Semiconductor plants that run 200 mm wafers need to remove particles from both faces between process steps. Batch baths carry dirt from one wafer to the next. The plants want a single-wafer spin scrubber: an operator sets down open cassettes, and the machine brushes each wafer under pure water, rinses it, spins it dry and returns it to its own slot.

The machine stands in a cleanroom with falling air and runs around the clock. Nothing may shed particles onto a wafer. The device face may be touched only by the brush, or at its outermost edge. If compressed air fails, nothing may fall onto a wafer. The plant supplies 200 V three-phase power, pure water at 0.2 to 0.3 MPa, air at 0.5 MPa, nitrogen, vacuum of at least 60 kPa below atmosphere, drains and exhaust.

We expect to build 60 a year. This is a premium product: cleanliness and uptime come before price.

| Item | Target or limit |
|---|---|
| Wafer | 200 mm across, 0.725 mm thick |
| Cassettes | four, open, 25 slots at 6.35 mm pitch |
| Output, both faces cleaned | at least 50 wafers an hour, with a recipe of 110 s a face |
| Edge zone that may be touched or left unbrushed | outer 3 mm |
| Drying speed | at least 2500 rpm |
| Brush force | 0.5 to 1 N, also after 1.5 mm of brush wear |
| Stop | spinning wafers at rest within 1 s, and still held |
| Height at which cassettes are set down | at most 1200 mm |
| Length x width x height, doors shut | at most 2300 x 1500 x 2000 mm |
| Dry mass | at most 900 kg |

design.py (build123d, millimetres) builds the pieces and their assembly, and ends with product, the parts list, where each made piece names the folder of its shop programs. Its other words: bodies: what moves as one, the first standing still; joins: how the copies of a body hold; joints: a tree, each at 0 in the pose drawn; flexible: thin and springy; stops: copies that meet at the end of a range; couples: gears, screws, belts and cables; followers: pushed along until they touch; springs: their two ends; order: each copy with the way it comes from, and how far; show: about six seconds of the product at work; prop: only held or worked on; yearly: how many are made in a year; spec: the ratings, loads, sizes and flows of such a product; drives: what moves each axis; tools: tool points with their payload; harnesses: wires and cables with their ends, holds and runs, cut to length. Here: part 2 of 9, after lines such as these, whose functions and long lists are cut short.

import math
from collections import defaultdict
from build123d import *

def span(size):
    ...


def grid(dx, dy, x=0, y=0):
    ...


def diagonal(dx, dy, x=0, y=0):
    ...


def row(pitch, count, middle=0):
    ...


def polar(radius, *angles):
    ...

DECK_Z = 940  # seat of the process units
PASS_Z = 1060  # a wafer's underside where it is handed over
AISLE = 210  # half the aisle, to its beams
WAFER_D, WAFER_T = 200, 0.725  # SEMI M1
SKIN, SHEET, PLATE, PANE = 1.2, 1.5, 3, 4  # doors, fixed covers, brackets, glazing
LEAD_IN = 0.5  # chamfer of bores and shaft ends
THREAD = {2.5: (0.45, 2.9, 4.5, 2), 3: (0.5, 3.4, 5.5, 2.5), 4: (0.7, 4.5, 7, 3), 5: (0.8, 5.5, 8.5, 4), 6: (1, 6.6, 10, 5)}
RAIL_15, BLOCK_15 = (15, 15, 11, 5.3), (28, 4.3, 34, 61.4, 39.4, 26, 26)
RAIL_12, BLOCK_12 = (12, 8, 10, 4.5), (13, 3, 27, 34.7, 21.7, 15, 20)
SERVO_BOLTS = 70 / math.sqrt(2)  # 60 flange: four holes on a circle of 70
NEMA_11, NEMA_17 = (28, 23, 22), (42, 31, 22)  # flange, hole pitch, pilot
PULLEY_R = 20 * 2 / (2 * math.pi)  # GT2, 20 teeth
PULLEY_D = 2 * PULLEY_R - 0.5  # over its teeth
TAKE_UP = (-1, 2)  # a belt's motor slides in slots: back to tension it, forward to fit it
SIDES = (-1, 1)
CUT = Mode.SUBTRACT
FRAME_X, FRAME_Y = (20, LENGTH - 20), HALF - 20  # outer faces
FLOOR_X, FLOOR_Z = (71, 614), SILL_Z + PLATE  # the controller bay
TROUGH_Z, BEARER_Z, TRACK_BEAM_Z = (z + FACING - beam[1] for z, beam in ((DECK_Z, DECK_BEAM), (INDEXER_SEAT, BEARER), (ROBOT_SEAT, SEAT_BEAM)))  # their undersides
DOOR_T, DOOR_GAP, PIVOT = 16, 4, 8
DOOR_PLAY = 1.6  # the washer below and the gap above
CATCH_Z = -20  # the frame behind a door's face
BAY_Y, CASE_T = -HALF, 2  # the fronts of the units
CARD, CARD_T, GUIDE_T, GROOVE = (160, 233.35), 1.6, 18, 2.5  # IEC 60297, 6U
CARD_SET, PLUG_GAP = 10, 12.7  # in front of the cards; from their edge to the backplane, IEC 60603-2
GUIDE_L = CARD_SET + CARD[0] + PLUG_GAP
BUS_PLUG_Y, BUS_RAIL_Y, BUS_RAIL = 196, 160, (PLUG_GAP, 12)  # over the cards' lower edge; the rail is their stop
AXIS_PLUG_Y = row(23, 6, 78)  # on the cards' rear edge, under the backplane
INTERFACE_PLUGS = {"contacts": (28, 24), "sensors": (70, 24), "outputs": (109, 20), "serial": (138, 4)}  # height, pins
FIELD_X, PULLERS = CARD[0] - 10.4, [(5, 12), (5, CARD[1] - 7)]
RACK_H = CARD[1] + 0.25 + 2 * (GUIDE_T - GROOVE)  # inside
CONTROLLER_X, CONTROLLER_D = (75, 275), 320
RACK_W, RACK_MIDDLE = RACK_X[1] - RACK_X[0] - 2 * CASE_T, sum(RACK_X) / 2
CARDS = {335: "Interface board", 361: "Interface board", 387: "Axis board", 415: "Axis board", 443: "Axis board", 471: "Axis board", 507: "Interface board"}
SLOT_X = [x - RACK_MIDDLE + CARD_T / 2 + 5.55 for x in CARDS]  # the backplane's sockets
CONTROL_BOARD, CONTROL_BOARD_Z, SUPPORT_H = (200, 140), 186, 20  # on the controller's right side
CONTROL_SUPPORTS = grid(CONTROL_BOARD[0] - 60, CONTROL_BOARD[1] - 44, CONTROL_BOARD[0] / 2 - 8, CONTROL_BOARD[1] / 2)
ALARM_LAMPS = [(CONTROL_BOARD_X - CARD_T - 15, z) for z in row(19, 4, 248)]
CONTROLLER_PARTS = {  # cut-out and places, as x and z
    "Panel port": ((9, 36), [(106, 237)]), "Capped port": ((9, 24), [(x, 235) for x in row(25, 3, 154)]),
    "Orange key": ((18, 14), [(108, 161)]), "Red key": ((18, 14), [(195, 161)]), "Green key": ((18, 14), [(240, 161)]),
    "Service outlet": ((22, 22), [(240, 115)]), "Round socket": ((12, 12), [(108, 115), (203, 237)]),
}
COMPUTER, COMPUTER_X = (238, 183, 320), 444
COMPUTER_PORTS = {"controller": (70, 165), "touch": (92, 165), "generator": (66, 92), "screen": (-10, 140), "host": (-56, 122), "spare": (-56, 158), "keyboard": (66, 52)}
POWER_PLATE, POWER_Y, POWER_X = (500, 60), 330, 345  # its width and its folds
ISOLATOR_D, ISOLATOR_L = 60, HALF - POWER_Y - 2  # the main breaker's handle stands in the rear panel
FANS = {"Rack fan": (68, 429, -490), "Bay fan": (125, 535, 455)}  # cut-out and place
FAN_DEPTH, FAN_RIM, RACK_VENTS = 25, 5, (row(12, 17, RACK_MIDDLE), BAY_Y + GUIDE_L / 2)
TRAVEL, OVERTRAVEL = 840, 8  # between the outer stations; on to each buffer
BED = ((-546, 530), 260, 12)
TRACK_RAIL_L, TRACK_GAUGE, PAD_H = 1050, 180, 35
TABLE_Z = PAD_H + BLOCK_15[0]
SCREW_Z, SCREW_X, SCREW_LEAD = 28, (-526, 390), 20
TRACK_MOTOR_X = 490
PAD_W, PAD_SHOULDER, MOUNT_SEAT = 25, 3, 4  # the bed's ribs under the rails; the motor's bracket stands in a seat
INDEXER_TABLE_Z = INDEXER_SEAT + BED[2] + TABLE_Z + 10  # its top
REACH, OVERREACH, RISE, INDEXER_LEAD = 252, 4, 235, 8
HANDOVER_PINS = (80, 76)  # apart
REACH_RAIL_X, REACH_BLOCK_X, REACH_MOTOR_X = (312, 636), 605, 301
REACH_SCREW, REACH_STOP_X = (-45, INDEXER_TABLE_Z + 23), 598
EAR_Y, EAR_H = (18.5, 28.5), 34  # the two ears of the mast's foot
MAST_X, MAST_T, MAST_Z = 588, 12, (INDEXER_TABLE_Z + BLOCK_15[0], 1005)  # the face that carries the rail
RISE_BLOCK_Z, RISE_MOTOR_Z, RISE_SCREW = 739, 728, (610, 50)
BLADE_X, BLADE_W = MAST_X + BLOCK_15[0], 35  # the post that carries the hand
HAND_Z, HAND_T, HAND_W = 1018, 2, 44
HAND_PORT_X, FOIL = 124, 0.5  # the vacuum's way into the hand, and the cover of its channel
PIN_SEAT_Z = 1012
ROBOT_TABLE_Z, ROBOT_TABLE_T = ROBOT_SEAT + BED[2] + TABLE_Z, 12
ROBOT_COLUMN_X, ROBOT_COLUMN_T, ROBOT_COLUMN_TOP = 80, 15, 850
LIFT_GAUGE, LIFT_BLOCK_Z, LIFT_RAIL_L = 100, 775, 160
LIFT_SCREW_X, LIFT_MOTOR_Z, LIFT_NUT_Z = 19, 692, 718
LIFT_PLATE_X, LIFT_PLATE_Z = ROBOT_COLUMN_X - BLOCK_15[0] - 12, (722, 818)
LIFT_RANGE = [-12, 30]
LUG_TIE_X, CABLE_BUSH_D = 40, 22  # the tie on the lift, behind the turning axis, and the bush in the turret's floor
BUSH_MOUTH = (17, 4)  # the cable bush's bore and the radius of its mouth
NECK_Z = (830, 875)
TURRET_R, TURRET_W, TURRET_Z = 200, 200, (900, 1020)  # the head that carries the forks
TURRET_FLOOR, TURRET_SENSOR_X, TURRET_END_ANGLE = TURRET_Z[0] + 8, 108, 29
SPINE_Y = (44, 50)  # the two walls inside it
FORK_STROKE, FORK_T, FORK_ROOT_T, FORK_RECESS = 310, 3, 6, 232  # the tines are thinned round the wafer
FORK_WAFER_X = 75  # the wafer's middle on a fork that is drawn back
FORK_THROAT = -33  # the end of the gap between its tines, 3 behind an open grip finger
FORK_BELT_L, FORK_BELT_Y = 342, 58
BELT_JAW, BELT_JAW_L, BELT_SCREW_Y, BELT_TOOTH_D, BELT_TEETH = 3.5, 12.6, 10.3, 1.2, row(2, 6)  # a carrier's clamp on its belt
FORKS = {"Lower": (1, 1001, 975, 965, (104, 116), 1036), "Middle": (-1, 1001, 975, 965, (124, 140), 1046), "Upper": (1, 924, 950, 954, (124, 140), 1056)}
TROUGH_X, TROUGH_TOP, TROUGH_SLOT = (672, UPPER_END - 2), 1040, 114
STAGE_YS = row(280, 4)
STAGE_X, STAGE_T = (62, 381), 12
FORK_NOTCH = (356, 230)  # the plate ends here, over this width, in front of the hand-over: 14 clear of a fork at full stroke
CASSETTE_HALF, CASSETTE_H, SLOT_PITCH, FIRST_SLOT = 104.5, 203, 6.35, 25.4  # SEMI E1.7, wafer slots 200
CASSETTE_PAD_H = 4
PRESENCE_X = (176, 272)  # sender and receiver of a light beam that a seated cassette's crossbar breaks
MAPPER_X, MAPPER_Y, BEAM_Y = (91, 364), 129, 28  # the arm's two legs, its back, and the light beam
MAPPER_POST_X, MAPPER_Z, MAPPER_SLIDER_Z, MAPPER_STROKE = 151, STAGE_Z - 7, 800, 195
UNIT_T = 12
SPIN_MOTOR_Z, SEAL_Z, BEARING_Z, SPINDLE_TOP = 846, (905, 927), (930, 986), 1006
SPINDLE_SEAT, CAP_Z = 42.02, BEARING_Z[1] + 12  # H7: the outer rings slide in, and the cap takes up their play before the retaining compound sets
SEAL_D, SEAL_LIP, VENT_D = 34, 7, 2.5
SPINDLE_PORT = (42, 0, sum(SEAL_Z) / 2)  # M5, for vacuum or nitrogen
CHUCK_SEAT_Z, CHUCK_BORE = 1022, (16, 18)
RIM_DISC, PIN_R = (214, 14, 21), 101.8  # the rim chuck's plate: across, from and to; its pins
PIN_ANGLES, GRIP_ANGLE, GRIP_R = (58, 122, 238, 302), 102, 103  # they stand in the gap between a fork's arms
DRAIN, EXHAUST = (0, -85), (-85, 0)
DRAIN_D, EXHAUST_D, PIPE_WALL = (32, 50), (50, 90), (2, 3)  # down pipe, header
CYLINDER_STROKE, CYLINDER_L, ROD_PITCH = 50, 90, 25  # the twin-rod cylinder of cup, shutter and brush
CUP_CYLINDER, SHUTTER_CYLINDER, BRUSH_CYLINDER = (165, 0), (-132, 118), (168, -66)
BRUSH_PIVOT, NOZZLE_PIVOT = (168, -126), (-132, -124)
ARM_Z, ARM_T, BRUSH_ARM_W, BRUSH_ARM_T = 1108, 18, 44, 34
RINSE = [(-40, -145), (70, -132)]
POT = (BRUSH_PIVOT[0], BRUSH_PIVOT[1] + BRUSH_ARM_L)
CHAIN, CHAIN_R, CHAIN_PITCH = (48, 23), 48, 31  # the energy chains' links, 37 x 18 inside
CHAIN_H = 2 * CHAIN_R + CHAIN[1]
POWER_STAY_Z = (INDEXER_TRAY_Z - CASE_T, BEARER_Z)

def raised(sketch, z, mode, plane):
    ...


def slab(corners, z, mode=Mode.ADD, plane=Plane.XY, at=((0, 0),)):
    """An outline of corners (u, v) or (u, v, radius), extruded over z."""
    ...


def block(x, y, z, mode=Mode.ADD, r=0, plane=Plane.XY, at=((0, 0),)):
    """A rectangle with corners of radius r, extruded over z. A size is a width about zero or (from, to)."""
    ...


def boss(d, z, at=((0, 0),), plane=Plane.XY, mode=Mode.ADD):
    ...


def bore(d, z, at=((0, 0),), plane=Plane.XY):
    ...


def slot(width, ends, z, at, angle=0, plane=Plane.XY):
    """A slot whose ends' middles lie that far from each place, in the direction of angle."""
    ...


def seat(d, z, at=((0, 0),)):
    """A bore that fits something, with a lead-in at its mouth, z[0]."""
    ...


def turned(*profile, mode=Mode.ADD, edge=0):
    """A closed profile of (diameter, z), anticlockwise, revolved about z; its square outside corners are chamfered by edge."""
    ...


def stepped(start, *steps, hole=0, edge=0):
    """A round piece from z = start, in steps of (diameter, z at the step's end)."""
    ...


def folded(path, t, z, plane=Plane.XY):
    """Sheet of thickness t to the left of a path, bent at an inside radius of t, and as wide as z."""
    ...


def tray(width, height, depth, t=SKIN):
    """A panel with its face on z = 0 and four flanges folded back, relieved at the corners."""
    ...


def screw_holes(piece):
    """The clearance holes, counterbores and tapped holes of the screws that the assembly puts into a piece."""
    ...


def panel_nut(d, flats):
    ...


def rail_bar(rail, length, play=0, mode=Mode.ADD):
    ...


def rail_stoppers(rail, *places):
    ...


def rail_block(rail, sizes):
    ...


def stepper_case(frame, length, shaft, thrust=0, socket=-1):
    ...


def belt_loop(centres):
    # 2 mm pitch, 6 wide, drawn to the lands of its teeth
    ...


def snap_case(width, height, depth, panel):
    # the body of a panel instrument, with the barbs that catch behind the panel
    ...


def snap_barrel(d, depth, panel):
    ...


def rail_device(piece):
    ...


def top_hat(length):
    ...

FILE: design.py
def plug_in_board(plugs):
    """plugs: the height and the number of pins of each plug on the rear edge."""
    through = (0, CARD_T)
    block((0, CARD[0]), (0, CARD[1]), through)
    bore(2.4, through, PULLERS)
    bore(2.85, through, [(CARD[0] - 2.76, y) for y in row(19 * 2.54, 2, BUS_PLUG_Y)])
    bore(3, through, [(FIELD_X + 5.82, v) for y, pins in plugs for v in row(1.5 * pins - 7.3, 1 + (pins > 6), y)])  # the plugs' pegs


def make_controller_case():
    # x as in the machine, from its left side
    with BuildPart() as part:
        high, shift = RACK_H, lambda spots: [(x - CONTROLLER_X[0], z - FLOOR_Z) for x, z in spots]
        folded([(CONTROLLER_D + 22, CASE_T), (CONTROLLER_D, CASE_T), (CONTROLLER_D, high), (0, high), (0, CASE_T), (-22, CASE_T)], CASE_T, (0, CONTROLLER_X[1] - CONTROLLER_X[0]), Plane.YZ)
        block(3, 18, (-CONTROLLER_D, 0), CUT, 1.4, Plane.XZ, shift((x, 315) for x in row(6, 24, 173)))
        bore(6.5, (-CASE_T, 0), shift(ALARM_LAMPS), Plane.XZ)
        for (width, height), spots in CONTROLLER_PARTS.values():
            block(width + 0.2, height + 0.2, (-CASE_T, 0), CUT, plane=Plane.XZ, at=shift(spots))
        screw_holes("Controller case")
    return part.part


def make_controller_side():
    with BuildPart() as part:
        block((CASE_T, CONTROLLER_D - CASE_T), (2 * CASE_T, RACK_H - CASE_T), (0, CASE_T), r=2.5)
        block(60, 50, (0, CASE_T), CUT, r=8, at=[(CONTROLLER_D - 60, 70)])  # cables
        screw_holes("Controller side")
    return part.part


def make_controller_board():
    with BuildPart() as part:
        block((0, CONTROL_BOARD[0]), (0, CONTROL_BOARD[1]), (0, CARD_T), r=2)
        bore(4, (0, CARD_T), CONTROL_SUPPORTS)
    return part.part


def make_board_support():
    with BuildPart() as part:
        top = SUPPORT_H + CARD_T
        turned((0, -CASE_T - 4), (3, -CASE_T - 4), (4.9, -CASE_T), (3.9, -CASE_T), (3.9, 0), (7, 0), (7, SUPPORT_H), (3.9, SUPPORT_H), (3.9, top), (4.9, top),
               (3, top + 4), (0, top + 4))
    return part.part


def make_rack_side():
    with BuildPart() as part:
        folded([(0, RACK_H), (0, 0), (24, 0)], CASE_T, GUIDE_L - 2 * CATCH_Z, Plane.XZ)
        screw_holes("Rack side")
    return part.part


def make_card_guide():
    with BuildPart() as part:
        block(RACK_W, GUIDE_L, (0, GUIDE_T))
        block(RACK_W - 24, CARD[0] - 40, (0, GUIDE_T), CUT, r=8)
        block(2, GUIDE_L, (GUIDE_T - GROOVE, GUIDE_T), CUT, at=[(x - RACK_MIDDLE, 0) for x in CARDS])
        screw_holes("Card guide")
    return part.part


def make_card_retainer():
    with BuildPart() as part:
        block(RACK_W - 6, (0, CARD_SET), (0, 4), r=2)
        screw_holes("Card retainer")
    return part.part


def make_backplane_rail():
    with BuildPart() as part:
        block(RACK_W, BUS_RAIL[1], (-BUS_RAIL[0], 0))
        screw_holes("Backplane rail")
    return part.part


def make_backplane():
    # y is the height over the cards' lower edge
    with BuildPart() as part:
        block(RACK_W - 4, (BUS_RAIL_Y - 6, RACK_H - GUIDE_T), (0, CARD_T), r=2)
        bore(2.85, (0, CARD_T), [(x - 0.3, y) for x in SLOT_X for y in row(50, 2, BUS_PLUG_Y)])
        screw_holes("Backplane")
    return part.part


def make_axis_board():
    with BuildPart() as part:
        plug_in_board([(y, 10) for y in AXIS_PLUG_Y])
    return part.part


def make_interface_board():
    with BuildPart() as part:
        plug_in_board(INTERFACE_PLUGS.values())
    return part.part


def make_rack_door():
    with BuildPart() as part:
        tray(RACK_W - DOOR_GAP - 2, RACK_H - DOOR_PLAY, DOOR_T)
        screw_holes("Rack door")
    return part.part


def make_computer_shelf():
    with BuildPart() as part:
        block((0, FLOOR_X[1] - FLOOR_X[0]), (0, 375), (0, CASE_T), r=3)
        block(8, CARD[0] - 54, (0, CASE_T), CUT, r=3.9, at=[(x - FLOOR_X[0], RACK_VENTS[1] - BAY_Y - CATCH_Z) for x in RACK_VENTS[0]])  # the rack's air
        screw_holes("Computer shelf")
    return part.part


def make_power_plate():
    with BuildPart() as part:
        width, fold = POWER_PLATE
        tops = [z - FLOOR_Z for z in POWER_STAY_Z]
        root = min(tops) - 4 * PLATE
        folded([(root, 0), (0, 0), (0, -fold)], PLATE, width, Plane.YZ)
        for top, x in zip(tops, ((40, width / 2), (-width / 2, 30))):
            folded([(top, -fold), (top, 0), (root, 0)], PLATE, x, Plane.YZ)
        screw_holes("Power plate")
    return part.part


def make_panel_port():
    with BuildPart() as part:
        snap_case(9, 36, 12, CASE_T)
        block(12, 48, (0, 1), r=1)
        block(8, 36, (1, 6), r=2)
    return part.part


def make_capped_port():
    with BuildPart() as part:
        snap_case(9, 24, 12, CASE_T)
        block(13, 30, (0, 9), r=2)
    return part.part


def make_orange_key():
    with BuildPart() as part:
        snap_case(18, 14, 28, CASE_T)
        block(24, 18, (0, 5), r=1)
        block(19, 14, (5, 9), r=1)
    return part.part


def make_red_key():
    return make_orange_key()


def make_green_key():
    return make_orange_key()


def make_service_outlet():
    with BuildPart() as part:
        snap_case(22, 22, 22, CASE_T)
        block(27, 27, (0, 3), r=2)
        block(2, 7, (-10, 3), CUT, at=[(x, 3) for x in span(12.7)])
        bore(5, (-10, 3), [(0, -7)])
    return part.part


def make_round_socket():
    with BuildPart() as part:
        snap_case(12, 12, 12, CASE_T)
        stepped(0, (18, 2), (14, 10))
        bore(10, (3, 10))
    return part.part


def make_computer():
    with BuildPart() as part:
        width, height, depth = COMPUTER
        block(width, (12, 12 + height), (-depth, 0), r=2)
        for s in SIDES:  # two feet, between which the air passes
            block((s * (width / 2 - 16), s * (width / 2 + 15)), (0, 2), (-depth + 40, -40))
            block((s * (width / 2 - 16), s * (width / 2 - 10)), (2, 12), (-depth + 40, -40))
        block(width - 10, (20, height + 6), (-4, 0), CUT)
        block((-112, -70), (55, 175), (-4, 3), r=2)  # disk
        block(19, (40, 186), (-4, -2), at=[(x, 0) for x in (-56, -10, 12)])
        block(22, (45, 182), (-60, -4), CUT, at=[(-33, 0)])
        block((24, 52), (50, 186), (-4, -1))
        block((31, 46), (68, 165), (-20, 0), CUT)  # diskette
        block(9, 18, (-4, 3), r=2, at=list(COMPUTER_PORTS.values()))
        block(9, (35, 115), (-5, -4), CUT, at=[(x, 0) for x in row(12, 3, 94)])
        boss(12, (-1, 7), [(40, 177)])
        block((-106, 58), (23, 37), (-12, -4), CUT)  # the bay of the lower ports
        block(20, 8, (-12, -6), r=2, at=[(x, 31) for x in row(52, 3, -36)])
        block(2.5, (173, 187), (-7, -4), CUT, at=[(107, 0)])
        bore(3.5, (-7, -4), [(-78, 182), (-28, 186), (-106, 50), (-29, 41), (104, 25)])
        heads = [(-98, 182), (-52, 182), (-6, 182), (16, 182), (-98, 44), (-52, 44), (-6, 44), (16, 44), (86, 25)]
        boss(6, (-4, 0), heads)
        for size in ((3.5, 0.8), (0.8, 3.5)):
            block(*size, (-1, 0), CUT, at=heads)
        screw_holes("Computer")
    return part.part


def make_sonic_generator():
    with BuildPart() as part:
        block(70, 240, (0, 115), r=2)
        block(70, 270, (0, 2))
        block(3, 180, (113, 115), CUT, at=[(x, 0) for x in row(7, 8)])
        screw_holes("Sonic generator")
    return part.part


def make_device_rail():
    with BuildPart() as part:
        top_hat(470)
    return part.part


def make_valve_rail():
    with BuildPart() as part:
        top_hat(250)
    return part.part


def make_servo_amplifier():
    with BuildPart() as part:
        rail_device("Servo amplifier")
        block(3, 150, (20, 60), CUT, at=[(x, 0) for x in row(6, 3, -19)])  # cooling ribs
    return part.part


def make_main_breaker():
    with BuildPart() as part:
        rail_device("Main breaker")
        stepped(73.5, (44, 100), (20, ISOLATOR_L - 14), (ISOLATOR_D, ISOLATOR_L))
        block(12, ISOLATOR_D - 6, (ISOLATOR_L, ISOLATOR_L + 12), r=4)
        bore(7, 12, [(16, ISOLATOR_L + 6)], Plane.YZ)  # for a padlock
    return part.part


def make_branch_breaker():
    with BuildPart() as part:
        rail_device("Branch breaker")
        block(28, 8, (73.5, 82))
    return part.part


def make_drive_contactor():
    with BuildPart() as part:
        rail_device("Drive contactor")
    return part.part


def make_stepper_contactor():
    with BuildPart() as part:
        rail_device("Stepper contactor")
    return part.part


def make_safety_relay():
    with BuildPart() as part:
        rail_device("Safety relay")
    return part.part


def make_control_supply():
    with BuildPart() as part:
        rail_device("Control supply")
    return part.part


def make_control_transformer():
    with BuildPart() as part:
        rail_device("Control transformer")
    return part.part


def make_terminal_row():
    with BuildPart() as part:
        rail_device("Terminal row")
    return part.part


def floor_fan(piece, depth):
    # it snaps into the floor from below, with its finger guard outward
    side = FANS[piece][0]
    snap_case(side, side, depth, PLATE)
    block(side + 2 * FAN_RIM, side + 2 * FAN_RIM, (0, FAN_DEPTH - depth + 3), r=4)
    bore(side - 6, (-depth, FAN_DEPTH + 3))
    block(2, side, (FAN_DEPTH - depth, FAN_DEPTH - depth + 3), at=[(x, 0) for x in row(8, side // 8)])
    boss(0.4 * side, (2 - depth, FAN_DEPTH - depth + 3))


def make_rack_fan():
    with BuildPart() as part:
        floor_fan("Rack fan", 8)
    return part.part


def make_bay_fan():
    with BuildPart() as part:
        floor_fan("Bay fan", 22)
    return part.part


def make_mains_gland():
    with BuildPart() as part:
        snap_barrel(25, 9, PLATE)
        slab(polar(17, *range(0, 360, 60)), (0, 6))
        turned((0, 6), (29, 6), (29, 21), (22, 27), (0, 27))
        bore(11.6, (-9, 27))
    return part.part


def make_earth_stud():
    with BuildPart() as part:
        stepped(-PLATE, (6, 0), (16, 3), (5, 14))
        slab(polar(4.6, *range(0, 360, 60)), (4, 8))
    return part.part


# ---------------------------------------------------------------- Robot track


def servo_case(length):
    block(60, 60, (-7.5, 0), r=4)
    slab([(30, -17), (30, 17), (17, 30), (-17, 30), (-30, 17), (-30, -17), (-17, -30), (17, -30)], (-length, -7.5))
    bore(11, (-length, -7.5), grid(SERVO_BOLTS, SERVO_BOLTS))
    block((30, 39), 22, (-length + 6, -length + 40))  # power and encoder sockets
    boss(50, (0, 3))
    bore(14.1, (-40, 3))


def bed_profile(stock=0):
    # an extrusion; each rail lies against the shoulder of a seat that is milled in its rib
    block(BED[0], BED[1], (-BED[2], 0))
    ribs = [(0, y) for y in span(TRACK_GAUGE)]
    block(BED[0], PAD_W, (0, PAD_H + PAD_SHOULDER), at=ribs)
    block(BED[0], (-PAD_W, RAIL_15[0] / 2 - stock), (PAD_H + stock, PAD_H + PAD_SHOULDER), CUT, at=ribs)


def make_track_bed():
    with BuildPart() as part:
        bed_profile()
        block((TRACK_MOTOR_X - 2, 2 * TRACK_MOTOR_X), 70, (-BED[2], 0), CUT, r=6.5)
        block((TRACK_MOTOR_X - 10, 2 * TRACK_MOTOR_X), 114, (-MOUNT_SEAT, 0), CUT, r=6.5)
        screw_holes("Track bed")
    return part.part


def make_track_motor_bracket():
    with BuildPart() as part:
        block(100, (-SCREW_Z - MOUNT_SEAT, 32), (0, 10))
        seat(50.05, (10, 0))
        screw_holes("Track motor bracket")
    return part.part


def make_nut_bracket():
    with BuildPart() as part:
        block(70, (-24, TABLE_Z - SCREW_Z), (0, 30))
        seat(39.1, (0, 30))
        screw_holes("Nut bracket")
    return part.part


def make_track_rail():
    with BuildPart() as part:
        rail_bar(RAIL_15, TRACK_RAIL_L)
        screw_holes("Track rail")
    return part.part


def make_track_screw():
    with BuildPart() as part:
        length = SCREW_X[1] - SCREW_X[0]
        stepped(-13, (15, 0), (20, length), (15, length + 40), (12, length + 60))
    return part.part


def make_track_nut():
    with BuildPart() as part:
        stepped(0, (62, 10), (39, 47), hole=20.2)
        block(70, 10, (0, 10), CUT, at=[(0, -28), (0, 28)])
        screw_holes("Track nut")
    return part.part


def make_fixed_support_block():
    with BuildPart() as part:
        block(70, (-SCREW_Z, 20), (0, 27))
        bore(22.1, (0, 27))
        stepped(-6.5, (38, 0), hole=24)  # buffer
        screw_holes("Fixed support block")
    return part.part


def make_fixed_support_bearing():
    with BuildPart() as part:
        stepped(0, (22, 27.2), (28, 38), hole=15)  # inner rings and lock nut
    return part.part


def make_free_support_block():
    with BuildPart() as part:
        block(70, (-SCREW_Z, 20), (0, 20))
        bore(20.1, (0, 20))
        stepped(-6.5, (38, 0), hole=24)  # buffer
        screw_holes("Free support block")
    return part.part


def make_free_support_bearing():
    with BuildPart() as part:
        stepped(0, (20, 9), hole=15)
    return part.part


def make_track_coupling():
    with BuildPart() as part:
        stepped(0, (40, 14), (34, 30), (40, 44), hole=12)
        bore(14, (20, 44))
    return part.part


def make_track_motor_case():
    with BuildPart() as part:
        servo_case(80)
        screw_holes("Track motor case")
    return part.part


def make_track_motor_shaft():
    with BuildPart() as part:
        boss(14, (-39.9, 30))
    return part.part


def make_energy_chain():
    # the origin is at its fixed end, in the middle of the travel
    with BuildPart() as part:
        width, high = CHAIN
        with BuildSketch() as links:
            with Locations((CHAIN_PITCH - TRAVEL / 2, CHAIN_H / 2)):
                SlotCenterToCenter(TRAVEL, CHAIN_H)
                SlotCenterToCenter(TRAVEL, CHAIN_H - 2 * high, mode=CUT)
        raised(links.sketch, width, Mode.ADD, Plane.XZ)
        with BuildSketch() as inside:
            add(links.sketch)
            offset(amount=-2.5)
        raised(inside.sketch, width - 11, CUT, Plane.XZ)
        for end, z in ((0, (0, high)), (-TRAVEL / 2, (0, CHAIN_H))):
            block((end - CHAIN_PITCH, -2 * TRAVEL), width, z, CUT)
        block((-CHAIN_PITCH, 0), width + 18, (0, 4))
        block((-CHAIN_PITCH, 0), width - 11, (2.5, high), CUT)
        joints = [(x, 0) for x in row(CHAIN_PITCH, 14, -TRAVEL / 4 + CHAIN_PITCH / 2)]
        block(18, width - 11, (CHAIN_H - high, CHAIN_H), CUT, at=joints)
        screw_holes("Energy chain")
    return part.part


# ---------------------------------------------------------------- Indexer robot


def make_indexer_table():
    with BuildPart() as part:
        tab = [(-175, -20, 10), (-226, -20, 6), (-226, -80, 6), (-175, -80, 10)]  # draws the chain
        slab([(-175, -115, 6), (172, -115, 6), (172, 115, 6), (-175, 115, 6), *tab], (-10, 0))
        screw_holes("Indexer table")
    return part.part


def make_reach_motor_bracket():
    with BuildPart() as part:
        block(50, (INDEXER_TABLE_Z - REACH_SCREW[1], 23), (0, 10))
        seat(NEMA_17[2] + 0.1, (0, 10))
        screw_holes("Reach motor bracket")
    return part.part


def make_reach_screw_support():
    # carries the screw's free end, and stops the nut
    with BuildPart() as part:
        block(26, (INDEXER_TABLE_Z - REACH_SCREW[1], 11), (0, 14))
        seat(6.1, (0, 14))
        screw_holes("Reach screw support")
    return part.part


def make_mast_foot():
    with BuildPart() as part:
        x = MAST_X - REACH_BLOCK_X
        block((x, 25), 2 * EAR_Y[1], (0, 8))
        for s in SIDES:
            block((x, x + 22), (s * EAR_Y[0], s * EAR_Y[1]), (8, EAR_H))
        screw_holes("Mast foot")
    return part.part


def make_indexer_mast():
    with BuildPart() as part:
        y, z = REACH_SCREW[0], REACH_SCREW[1] - MAST_Z[0]
        high = MAST_Z[1] - MAST_Z[0]
        slab([(y - 20, z - 16, 3), (y + 20, z - 16, 3), (y + 20, 0, 4), (74, 0, 3), (74, 60, 3), (22, 120, 20), (22, high, 3), (-22, high, 3), (-22, 120, 20), (y - 20, 40, 3)], (-MAST_T, 0))
        seat(18.1, (-MAST_T, 0), [(y, z)])
        screw_holes("Indexer mast")
    return part.part


def make_rise_motor_shelf():
    with BuildPart() as part:
        block(2 * (RISE_SCREW[0] - MAST_X), 46, (0, 8))
        seat(NEMA_17[2] + 0.1, (0, 8))
        screw_holes("Rise motor shelf")
    return part.part


def make_rise_nut_lug():
    with BuildPart() as part:
        block((-16, 18), (BLADE_W / 2 - RISE_SCREW[1], 16), (0, 32))
        seat(18.1, (0, 32))
        screw_holes("Rise nut lug")
    return part.part


def make_hand_post():
    with BuildPart() as part:
        block(BLADE_W, (-22, HAND_Z - 8 - RISE_BLOCK_Z), (0, 12))
        screw_holes("Hand post")
    return part.part


def make_hand_mount():
    with BuildPart() as part:
        block((104, 146), HAND_W, (-8, 0), r=3)
        screw_holes("Hand mount")
    return part.part


def make_indexer_hand(to_grind=0):
    # the origin is the wafer's middle; the vacuum runs in a groove of the underside
    with BuildPart() as part:
        block((-35, 146), HAND_W, (-to_grind, HAND_T + to_grind), r=8)
        block(44, 28, (HAND_T - 0.3, HAND_T + to_grind), CUT, r=10)
        block((-6, HAND_PORT_X + 6), 10.2, (-to_grind, FOIL), CUT, r=4)
        block((-2, HAND_PORT_X + 2), 4, (0, FOIL + 0.6), CUT, r=1.9)
        bore(3, (0, HAND_T))
        screw_holes("Indexer hand")
    return part.part


def make_hand_channel_cover():
    with BuildPart() as part:
        block((-5.9, HAND_PORT_X + 5.9), 10, (0, FOIL), r=4)
        bore(3, (0, FOIL), [(HAND_PORT_X, 0)])
    return part.part


def make_wafer_guide():
    with BuildPart() as part:
        slab([(55, -84), (106, -84, 5), (147, -54, 3), (147, 54, 3), (106, 84, 5), (55, 84)], (0, 8))
        bore(WAFER_D + 1, (0, 8))
        block((0, 62), 200, (0, 8), CUT)
        screw_holes("Wafer guide")
    return part.part


def make_guide_clamp():
    with BuildPart() as part:
        block((108, 145), 104, (0, 4), r=4)
        bore(8, (0, 4), [(133, 0)])
        bore(6, (0, 4), [(136, 40), (126, 40), (120, 47), (120, 31), (126, -38)])
        screw_holes("Guide clamp")
    return part.part


def make_pin_stand():
    with BuildPart() as part:
        high = PIN_SEAT_Z - INDEXER_TABLE_Z
        folded([(-10, high - PLATE), (47, high - PLATE), (47, 0), (75, 0)], PLATE, HANDOVER_PINS[0] + 16, Plane.YZ)
        screw_holes("Pin stand")
    return part.part


def make_handover_pin():
    with BuildPart() as part:
        high = PASS_Z - PIN_SEAT_Z
        turned((0, -PLATE), (4.04, -PLATE), (4.04, 0), (7, 0), (7, high - 4), (3, high), (0, high), edge=0.3)
    return part.part


def make_reach_rail():
    with BuildPart() as part:
        length = REACH_RAIL_X[1] - REACH_RAIL_X[0]
        rail_bar(RAIL_15, length)
        rail_stoppers(RAIL_15, 4 - length / 2)
        screw_holes("Reach rail")
    return part.part


def make_rise_rail():
    with BuildPart() as part:
        rail_bar(RAIL_15, (-RISE / 2 - 31, RISE / 2 + 35))
        rail_stoppers(RAIL_15, RISE / 2 + 33.5)  # below, the nut lands on the motor's shelf
        screw_holes("Rise rail")
    return part.part


def make_reach_motor():
    with BuildPart() as part:
        stepper_case(NEMA_17, 50, 8, 14)
        screw_holes("Reach motor")
    return part.part


def make_reach_screw():
    with BuildPart() as part:
        stepped(-19.9, (14, -12), (8, REACH_STOP_X - REACH_MOTOR_X - 0.5), (6, REACH_STOP_X - REACH_MOTOR_X + 12))
    return part.part


def make_reach_nut():
    with BuildPart() as part:
        stepped(0, (31, 5), (18, 26), hole=8.2)
        screw_holes("Reach nut")
    return part.part


def make_rise_motor():
    with BuildPart() as part:
        stepper_case(NEMA_17, 60, 8, 14)
        screw_holes("Rise motor")
    return part.part


def make_rise_screw():
    with BuildPart() as part:
        stepped(-19.9, (14, -12), (8, 275))
    return part.part


def make_rise_nut():
    with BuildPart() as part:
        stepped(0, (31, 5), (18, 26), hole=8.2)
        screw_holes("Rise nut")
    return part.part


# ---------------------------------------------------------------- Main robot


def turret_outline(radius, width, z):
    boss(2 * radius, z)
    block(2 * radius, width, z, Mode.INTERSECT)


def spine_wall(side):
    thick = SPINE_Y[1] - SPINE_Y[0]
    block(382, (0, TURRET_Z[1] - SHEET - TURRET_FLOOR), (0, thick))
    for _, rail_z, belt_z, *_ in (fork for fork in FORKS.values() if fork[0] == side):
        x, z = side * math.copysign(FORK_BELT_L / 2, rail_z - belt_z), belt_z - TURRET_FLOOR
        screws, inward = diagonal(-side * NEMA_17[1], NEMA_17[1], x, z), 180 * (x > 0)
        slot(NEMA_17[2] + 0.1, TAKE_UP, (0, thick), [(x, z)], inward)
        slot(THREAD[3][1], TAKE_UP, (0, thick), screws, inward)
        slot(6.2, (TAKE_UP[0] - 4, TAKE_UP[1]), (2.5, thick), screws, inward)  # for the screws' heads


def fork(name):
    side, _, _, _, post, _ = FORKS[name]
    tab = post[1] + 2
    outline = [(186, 64, 2), (186, 72, 4), (130, 106, 10), (-95, 106, 4), (-95, tab, 2), (-143, tab, 2), (-143, 60, 20), (-62, -106, 10), (130, -106, 10),
               (186, -72, 4), (186, -64, 2), (FORK_THROAT, -64, 10), (FORK_THROAT, -5, 2), (-6, -5, 4), (-6, 5, 4), (FORK_THROAT, 5, 2), (FORK_THROAT, 64, 10)]
    slab([(x, side * y, r) for x, y, r in outline], (0, FORK_ROOT_T))
    with BuildSketch() as recess:
        with Locations((FORK_WAFER_X, 0)):
            Circle(FORK_RECESS / 2)
            Rectangle(FORK_RECESS, FORK_RECESS, align=(Align.MIN, Align.CENTER))
        with Locations((FORK_WAFER_X - WAFER_D / 2 - 2, 0)):
            Rectangle(FORK_RECESS, FORK_RECESS, align=(Align.MAX, Align.CENTER), mode=CUT)
    raised(recess.sketch, (FORK_T, FORK_ROOT_T), CUT, Plane.XY)
    lightening = [(-48 - 20 * i - 10 * (j % 2), 18 * j) for i in range(5) for j in range(-4, 6)]
    bore(15, (0, FORK_ROOT_T), [(x, side * y) for x, y in lightening if x > max(-132, -100 - y / 2)])


def belt_slit(name):
    """Where the belt's run passes a carrier, over the middle of its rail."""
    _, rail_z, belt_z, _, _, _ = FORKS[name]
    toward = math.copysign(1, belt_z - rail_z)
    return span([belt_z - rail_z - toward * (PULLEY_R + flank) for flank in (0.45, -0.25)])


def fork_carrier(name):
    # from the rail's block over the belt, out through the turret's side and up to the fork; the origin is on the block
    side, rail_z, _, arm_z, post, fork_z = FORKS[name]
    face, slit = SPINE_Y[1] + BLOCK_12[0], belt_slit(name)
    inner, outer, arm, top = post[0] - face, post[1] - face, arm_z - rail_z, fork_z - rail_z
    foot = [(6, arm + 7, 6.5), (6, 13), (0, 13), (0, arm)] if arm < 0 else [(0, arm + 7), (0, -13), (6, -13), (6, arm, 6.5)]
    section = lambda corners, x: slab([(side * c[0], *c[1:]) for c in corners], x, plane=Plane.YZ)
    section(foot + [(53, arm), (53, arm + 7)], 24)
    section([(41, arm), (outer, arm), (outer, top), (inner, top)] + [(inner, arm + 7, 6.5), (41, arm + 7)] * (inner > 41), (12, 49))
    block(14, (0, -side * BELT_JAW_L), (slit[0] - BELT_JAW, slit[1] + BELT_JAW))
    block(14, (-side * 1.5, -side * BELT_JAW_L), slit, CUT)  # a screw draws these jaws shut on the belt


def make_robot_table():
    with BuildPart() as part:
        slab([(-90, 108, 6), (-90, -200, 6), (-30, -200, 6), (-30, -108, 10), (100, -108, 6), (100, 108, 6)], (0, ROBOT_TABLE_T))  # its tab draws the chain
        screw_holes("Robot table")
    return part.part

def make_robot_column():
    with BuildPart() as part:
        block(150, (0, ROBOT_COLUMN_TOP - ROBOT_TABLE_Z - ROBOT_TABLE_T), (0, ROBOT_COLUMN_T))
        screw_holes("Robot column")
    return part.part


def make_lift_motor_shelf():
    with BuildPart() as part:
        block((-32, ROBOT_COLUMN_X - LIFT_SCREW_X), 70, (0, 10))
        seat(50.05, (0, 10))
        screw_holes("Lift motor shelf")
    return part.part


def make_lift_plate():
    with BuildPart() as part:
        block(140, (0, LIFT_PLATE_Z[1] - LIFT_PLATE_Z[0]), (0, 12))
        screw_holes("Lift plate")
    return part.part


def make_lift_nut_lug():
    with BuildPart() as part:
        block((-LUG_TIE_X - LIFT_SCREW_X - 6, LIFT_PLATE_X - LIFT_SCREW_X), 44, (0, 22))
        seat(24.1, (0, 22))
        screw_holes("Lift nut lug")
    return part.part


def make_neck_plate():
    with BuildPart() as part:
        block(104, 104, (0, NECK_Z[0] - LIFT_PLATE_Z[1]), r=4)
        bore(66, (0, 12))
        screw_holes("Neck plate")
    return part.part


def make_robot_neck():
    with BuildPart() as part:
        stepped(0, (92, NECK_Z[1] - NECK_Z[0]), hole=64.1, edge=LEAD_IN)
        screw_holes("Robot neck")
    return part.part


def make_turret_floor():
    with BuildPart() as part:
        turret_outline(TURRET_R - SHEET, TURRET_W - 2 * SHEET, (0, TURRET_FLOOR - TURRET_Z[0]))
        seat(CABLE_BUSH_D, (8, 0))
        screw_holes("Turret floor")
    return part.part


def make_cable_bush():
    # its rounded mouth keeps the wires off the floor's edge
    with BuildPart() as part:
        stepped(-7, (CABLE_BUSH_D + 0.08, 0), (30, 5), hole=BUSH_MOUTH[0])
        inner = part.edges().filter_by(GeomType.CIRCLE).group_by(SortBy.RADIUS)[0].sort_by(Axis.Z)
        fillet(inner[-1], BUSH_MOUTH[1])
        chamfer(part.edges().group_by(Axis.Z)[0], LEAD_IN)
    return part.part


def make_double_spine_wall():
    with BuildPart() as part:
        spine_wall(1)
        screw_holes("Double spine wall")
    return part.part


def make_single_spine_wall():
    with BuildPart() as part:
        spine_wall(-1)
        screw_holes("Single spine wall")
    return part.part


def make_turret_cover():
    with BuildPart() as part:
        turret_outline(TURRET_R, TURRET_W - 6 * SHEET, (-SHEET, 0))
        folded([(TURRET_W / 2, -45), (TURRET_W / 2, 0), (-TURRET_W / 2, 0), (-TURRET_W / 2, -45)], SHEET, 340, Plane.YZ)
        bore(12.2, (-SHEET, 0), [(TURRET_SENSOR_X, 0)])
        block((184, 192), (4, 32), (-SHEET, 0), CUT, r=3.5)
        screw_holes("Turret cover")
    return part.part


def make_turret_side():
    with BuildPart() as part:
        block(340, (0, 51), (0, SHEET), r=2)
        screw_holes("Turret side")
    return part.part


def make_turret_end():
    with BuildPart() as part:
        stepped(0, (2 * TURRET_R, TURRET_Z[1] - TURRET_Z[0] - 2), hole=2 * (TURRET_R - SHEET))
        slab([(0, 0), *polar(2 * TURRET_R, -TURRET_END_ANGLE, TURRET_END_ANGLE)], (0, 200), Mode.INTERSECT)
        screw_holes("Turret end")
    return part.part


def make_lower_fork():
    with BuildPart() as part:
        fork("Lower")
        screw_holes("Lower fork")
    return part.part


def make_middle_fork():
    with BuildPart() as part:
        fork("Middle")
        screw_holes("Middle fork")
    return part.part


def make_upper_fork():
    with BuildPart() as part:
        fork("Upper")
        screw_holes("Upper fork")
    return part.part


def make_lower_fork_carrier():
    with BuildPart() as part:
        fork_carrier("Lower")
        screw_holes("Lower fork carrier")
    return part.part


def make_middle_fork_carrier():
    with BuildPart() as part:
        fork_carrier("Middle")
        screw_holes("Middle fork carrier")
    return part.part


def make_upper_fork_carrier():
    with BuildPart() as part:
        fork_carrier("Upper")
        screw_holes("Upper fork carrier")
    return part.part


def make_fork_pin():
    # the wafer's rim lies on the shoulder: wafer pocket 200
    with BuildPart() as part:
        turned((0, -FORK_T), (4.04, -FORK_T), (4.04, 0), (9, 0), (9, 3), (3, 3), (3, 4), (1.8, 5), (0, 5), edge=0.3)
    return part.part


def make_trough_half():
    with BuildPart() as part:
        folded([(TROUGH_SLOT / 2 - AISLE, 0), (0, 0), (0, TROUGH_TOP - TROUGH_Z)], SHEET, TROUGH_X[1] - TROUGH_X[0], Plane.YZ)
        screw_holes("Trough half")
    return part.part


def make_trough_end():
    with BuildPart() as part:
        block(2 * AISLE - 2, (0, TROUGH_TOP - TROUGH_Z), (0, SHEET), r=2)
        screw_holes("Trough end")
    return part.part


def make_trough_clamp():
    with BuildPart() as part:
        block(15, 120, (0, 20), r=2)
        screw_holes("Trough clamp")
    return part.part


def make_lift_rail():
    with BuildPart() as part:
        home = LIFT_BLOCK_Z - ROBOT_COLUMN_TOP + LIFT_RAIL_L / 2
        rail_bar(RAIL_15, LIFT_RAIL_L)
        rail_stoppers(RAIL_15, *[home + end + s * 34 for end, s in zip(LIFT_RANGE, SIDES)])
        screw_holes("Lift rail")
    return part.part


def make_robot_lift_motor():
    with BuildPart() as part:
        servo_case(80)
        bore(20.1, (-20, -11.9))  # the seat of the screw's thrust bearing
        screw_holes("Robot lift motor")
    return part.part


def make_robot_lift_screw():
    with BuildPart() as part:
        stepped(-19.9, (20, -12), (12, 92))
    return part.part


def make_robot_lift_nut():
    with BuildPart() as part:
        stepped(0, (40, 8), (24, 32), hole=12.2)
        screw_holes("Robot lift nut")
    return part.part


def make_turn_actuator_case():
    with BuildPart() as part:
        stepped(-65, (64, 0), (84, 7), (64, 14), hole=24.2)
        screw_holes("Turn actuator case")
    return part.part


def make_turn_actuator_flange():
    with BuildPart() as part:
        stepped(-60, (24, 14.2), (54, TURRET_Z[0] - NECK_Z[1]), hole=19)
        screw_holes("Turn actuator flange")
    return part.part


def make_fork_rail():
    with BuildPart() as part:
        rail_bar(RAIL_12, FORK_STROKE + 44)
        rail_stoppers(RAIL_12, *span(FORK_STROKE + 41))
        screw_holes("Fork rail")
    return part.part


def make_fork_rail_block():
    with BuildPart() as part:
        rail_block(RAIL_12, BLOCK_12)
        screw_holes("Fork rail block")
    return part.part


def make_fork_motor_case():
    with BuildPart() as part:
        stepper_case(NEMA_17, 34, 5)
        screw_holes("Fork motor case")
    return part.part


def make_fork_motor_shaft():
    with BuildPart() as part:
        stepped(-19.9, (5, 2.5), (16, 10.5), (PULLEY_D, 17.5), (16, 18.5))
    return part.part


def make_fork_belt():
    with BuildPart() as part:
        belt_loop(FORK_BELT_L)
    return part.part


def make_idler_stud():
    with BuildPart() as part:
        stepped(-6, (4, 0), (8, 3.4), (5, 12.5))
    return part.part


def make_idler_pulley():
    with BuildPart() as part:
        stepped(3.5, (16, 4.5), (PULLEY_D, 11.5), (16, 12.5), hole=5.1)
    return part.part


def make_wafer_sensor():
    with BuildPart() as part:
        turned((0, -25), (12, -25), (12, 0), (30, 0), (28, 3), (20, 3), (18, 1.5), (9, 1.5), (9, 4), (0, 4))
    return part.part


def make_sensor_nut():
    with BuildPart() as part:
        panel_nut(12, 17)
    return part.part


# ---------------------------------------------------------------- Cassette stages


def make_stage_plate():
    with BuildPart() as part:
        z = (-STAGE_T, 0)
        block((0, STAGE_X[1] - STAGE_X[0]), 2 * FRAME_Y - 2, z)
        stages = [(-STAGE_X[0], y) for y in STAGE_YS]
        slab([(83, 10, 12), (111, 10, 12), (111, 50, 9), (100, 50), (100, 111, 2), (109, 120, 2), (356, 120, 3), (356, -29, 4), (381, -51), (390, -51),
              (390, 139), (83, 139, 6)], z, CUT, at=stages)  # the mapper's slot and the notch for the hand's post
        block((FORK_NOTCH[0] - STAGE_X[0], STAGE_X[1]), FORK_NOTCH[1], z, CUT)
        pairs = lambda *spots: [(u + x, v + s * y) for u, v in stages for x, y in spots for s in SIDES]
        block(3.4, 31, z, CUT, r=1.6, at=pairs((213, 74), (257, 74)))  # for the guides of smaller cassettes
        block(9, 4.5, z, CUT, r=2.2, at=pairs((108.5, 70), (108.5, 78)))
        bore(3.3, z, pairs((315, 73), (314, 62), (298, 73), (295, 56), (285, 61), (286, 46), (274, 33), (293, 21), (188, 71), (194, 60), (166, 73)))
        bore(4.5, z, [(u + x, v) for u, v in stages for x in (123, 150, 163)])
        screw_holes("Stage plate")
    return part.part


def make_side_guide():
    with BuildPart() as part:
        slab([(-9, 0), (9, 0), (9, 42), (-3, 42), (-9, 42 - 6 / math.tan(math.radians(30)))], 70, plane=Plane.YZ)
        screw_holes("Side guide")
    return part.part


def make_foot_guide():
    with BuildPart() as part:
        slab([(-9, 0), (7.5, 0), (7.5, 14.5), (3, 19), (-6, 19), (-9, 16)], 35, plane=Plane.XZ)
        block((-3, 1), 35, (17, 19), CUT)
        screw_holes("Foot guide")
    return part.part


def make_bar_guide():
    with BuildPart() as part:
        slab([(-22, 0), (22, 0), (22, 12), (8.2, 12), (4.2, 8), (4.2, 4), (-4.2, 4), (-4.2, 8), (-8.2, 12), (-22, 12)], 16, plane=Plane.XZ)
        block(30, 8, (4, 12), CUT, r=3.9)
        screw_holes("Bar guide")
    return part.part


def make_cassette_pad():
    with BuildPart() as part:
        turned((0, -8), (6.05, -8), (6.05, 0), (23, 0), (23, 2.5), (20, CASSETTE_PAD_H), (0, CASSETTE_PAD_H), edge=0.4)
    return part.part


def make_sensor_bar():
    with BuildPart() as part:
        block(PRESENCE_X[1] - PRESENCE_X[0] + 14, 16, (0, 5))
        seat(3.4, (5, 0), [(x, 0) for x in row(22, 3)])  # places for the switches of smaller cassettes
        screw_holes("Sensor bar")
    return part.part


def make_mapper_arm():
    with BuildPart() as part:
        near, far, tip = MAPPER_X[0] - MAPPER_POST_X, MAPPER_X[1] - MAPPER_POST_X, BEAM_Y - 7 - MAPPER_Y
        slab([(near - 5, tip), (near + 6, tip), (near + 6, -5, 12), (far - 5, -5, 4), (far - 5, tip), (far + 5, tip), (far + 5, 5, 12), (near - 5, 5, 22)], (0, 6))
        screw_holes("Mapper arm")
    return part.part


def make_mapper_post():
    with BuildPart() as part:
        block(32, (-20, MAPPER_Z - MAPPER_SLIDER_Z), 8)
        screw_holes("Mapper post")
    return part.part


def make_cassette_switch():
    with BuildPart() as part:
        block(11, 14, (0, 8), r=1)
        boss(2, (7, 20), [(0, 2)], Plane.XZ.offset(-27))
        screw_holes("Cassette switch")
    return part.part


def make_mapping_sensor():
    with BuildPart() as part:
        block(10, 13, (0, 6), r=1)
        boss(4, (6, 8), [(0, -4)])  # the screw that sets its lens
        bore(1.7, (7, 8), [(0, -4)])
        screw_holes("Mapping sensor")
    return part.part


def make_mapper_slide():
    with BuildPart() as part:
        block(49, (-30, 0), (-40, 250))
        block(42, (-42, 0), (-100, -40), r=3)
        block(20.2, (-8, 0), (-21, MAPPER_STROKE + 21), CUT)
        screw_holes("Mapper slide")
    return part.part


def make_mapper_slider():
    with BuildPart() as part:
        block(20, (-7.9, 0.5), 40)
        block(36, (0.5, 10), 40)
        screw_holes("Mapper slider")
    return part.part


def make_cassette():
    with BuildPart() as part:
        wall = [(-108, 58), (-84, 58), (-52, 101.5, 100), (100, 101.5), (100, 116), (96, 116), (96, CASSETTE_HALF), (-54, CASSETTE_HALF, 95), (-86, 66), (-108, 66)]
        tooth = [(-84, 58), (-78, 54), (-48, 94, 80), (84, 94), (92, 102.5), (-53, 102.5, 95)]
        for s in SIDES:
            flip = lambda corners: [(c[0], s * c[1], *c[2:]) for c in corners]
            slab(flip(wall), (0, CASSETTE_H))
            block((s * 68, s * 80), 3, (-90, -60), CUT, plane=Plane.YZ, at=[(0, FIRST_SLOT + k * SLOT_PITCH) for k in range(25)])  # drain windows
            for k in range(26):
                z = FIRST_SLOT + (k - 0.5) * SLOT_PITCH
                slab(flip(tooth), (z - 2.3, z + 2.3))
            block((-40, 45), (s * 66, s * 70), (CASSETTE_H, CASSETTE_H + 26))  # handle
            block((-40, 45), (s * 66, s * 84), (CASSETTE_H + 23, CASSETTE_H + 26))
            slab([(-68, CASSETTE_H), (-40, CASSETTE_H), (-40, CASSETTE_H + 20)], (s * 66, s * 70), plane=Plane.XZ)  # its rib
            boss(5, (CASSETTE_H - 1, CASSETTE_H + 8), [(-25, s * 30)])
        slab([(-84, 60), (-45, 40, 30), (-45, -40, 30), (-84, -60), (-53, -103, 95), (96, -103), (60, -60, 20), (60, 60, 20), (96, 103), (-53, 103, 95)], (CASSETTE_H - 4, CASSETTE_H))
        block(8, 2 * CASSETTE_HALF - 2, (3, 12))  # the crossbar that locates it
    return part.part


def make_wafer():
    with BuildPart() as part:
        boss(WAFER_D, (0, WAFER_T))
        slab([(-99, 0), (-102, 3), (-102, -3)], (0, WAFER_T), CUT)
    return part.part


# ---------------------------------------------------------------- Scrubbers


def chuck_body(*plate):
    # the skirt keeps water out of the basin's neck; vacuum or nitrogen passes the middle
    d, depth = CHUCK_BORE
    turned((d, 0), (76, 0), (76, -16), (82, -16), *plate, (0, plate[-1][1]), (0, depth), (d, depth), edge=LEAD_IN)
    bore(4, (depth, plate[-1][1]))


def pivot_shaft(length):
    stepped(0, (19.92, length - ARM_T), (15.98, length), edge=LEAD_IN)
    bore(8.02, (0, 18))
    block((7, 10), 20, (length - ARM_T + 2, length), CUT)  # flat for the arm's set screw


def make_unit_plate():
    with BuildPart() as part:
        block((-163, 213), (-192, 168), (0, UNIT_T), r=6)
        bore(60, (0, UNIT_T))
        bore(DRAIN_D[0] + 2, (0, UNIT_T), [DRAIN])
        bore(EXHAUST_D[0] + 2, (0, UNIT_T), [EXHAUST])
        bore(22.1, (0, UNIT_T), [BRUSH_PIVOT, NOZZLE_PIVOT])
        seat(30, (UNIT_T, UNIT_T - 8.5), [BRUSH_PIVOT, NOZZLE_PIVOT])
        bore(9, (0, UNIT_T), [(x, y) for u, y in (CUP_CYLINDER, SHUTTER_CYLINDER) for x in row(ROD_PITCH, 2, u)])
        bore(8.1, (0, UNIT_T), RINSE)
        seat(16, (UNIT_T, 0), [POT])
        screw_holes("Unit plate")
    return part.part


def make_spindle_housing():
    with BuildPart() as part:
        z = lambda level: level - DECK_Z
        foot, seal, bearing, cap, top = z(SPIN_MOTOR_Z), z(SEAL_Z[0]), z(BEARING_Z[0]), z(CAP_Z) - 0.5, z(SPINDLE_TOP)
        turned((50.05, foot), (84, foot), (84, -10), (112, -10), (112, 0), (59.95, 0), (59.95, top), (45, top), (45, cap), (SPINDLE_SEAT, cap), (SPINDLE_SEAT, bearing),
               (SEAL_D, bearing), (SEAL_D, seal), (0, seal), (0, seal - 3), (50.05, seal - 3), edge=LEAD_IN)
        bore(26, (seal - 3, seal))
        bore(45.4, (cap, cap + 2))  # run-out of the thread M45 x 1
        screw_holes("Spindle housing")
    return part.part


def make_spindle_shaft():
    with BuildPart() as part:
        z = lambda level: level - DECK_Z
        top = z(CHUCK_SEAT_Z) + CHUCK_BORE[1] - 0.1
        stepped(z(SPIN_MOTOR_Z + 34), (14, z(SEAL_Z[0]) - 2), (20.01, z(BEARING_Z[0]) + 12), (25, z(BEARING_Z[1])), (20.01, z(CHUCK_SEAT_Z)),
                (CHUCK_BORE[0] - 0.02, top), edge=LEAD_IN)
        bore(5, (z(SEAL_Z[0]) + 8, top))
        bore(11, (top - 1.1, top))  # holds the chuck's O-ring
        bore(3, 22, [(0, z(SPINDLE_PORT[2]))], Plane.YZ)
        block((7, 10), 20, (z(CHUCK_SEAT_Z) + 4, top), CUT)
    return part.part


def make_rotary_seal():
    # two dry-running lips that follow the shaft, with a lantern and the port between them
    with BuildPart() as part:
        high = SEAL_Z[1] - SEAL_Z[0]
        stepped(0, (SEAL_D + 0.08, high), hole=20, edge=LEAD_IN)
        bore(24, (SEAL_LIP, high - SEAL_LIP))
        bore(4, (0, 18), [(0, high / 2)], Plane.YZ)
    return part.part


def make_chuck_seal():
    with BuildPart() as part:
        Torus((8 + 1.5) / 2, 1.5 / 2)
    return part.part


def make_bearing_cap():
    with BuildPart() as part:
        turned((35, 0), (45, 0), (45, 7), (20.6, 7), (20.6, 2), (35, 2), edge=LEAD_IN)
        bore(3, (4, 7), polar(17, 0, 180))  # for the pin spanner
    return part.part


def make_vacuum_chuck():
    with BuildPart() as part:
        top = PASS_Z - CHUCK_SEAT_Z
        chuck_body((82, 3), (36, 6), (36, 24), (100, top - 5), (100, top))
        for d in (30, 60, 88):
            turned((d, top - 0.5), (d + 5, top - 0.5), (d + 5, top), (d, top), mode=CUT)
        block(90, 2.5, (top - 0.5, top), CUT)
        block(2.5, 90, (top - 0.5, top), CUT)
        screw_holes("Vacuum chuck")
    return part.part


def make_rim_chuck():
    with BuildPart() as part:
        d, *z = RIM_DISC
        chuck_body((82, z[0]), (d, z[0]), (d, z[1]))
        bore(150, z, polar(118, 0, 180))  # waisted, so that a key reaches the set screw
        for angle in (GRIP_ANGLE, GRIP_ANGLE + 180):  # a slot between two lugs for each grip finger
            plane = Plane.XY.rotated((0, 0, angle))
            block((GRIP_R - 10, d), 6.4, z, CUT, 3.1, plane)
            for s in SIDES:
                block((GRIP_R - 2.5, d), (s * 8, s * 60), z, CUT, 3.1, plane)
        screw_holes("Rim chuck")
    return part.part


def make_chuck_pin():
    # the wafer's rim lies on the shoulder: wafer pocket 200
    with BuildPart() as part:
        rest, foot = PASS_Z - CHUCK_SEAT_Z - RIM_DISC[2], RIM_DISC[1] - RIM_DISC[2]
        turned((0, foot), (4.04, foot), (4.04, 0), (8, 0), (8, rest), (3, rest), (3, rest + 2), (1.5, rest + 3.5), (0, rest + 3.5), edge=0.3)
    return part.part
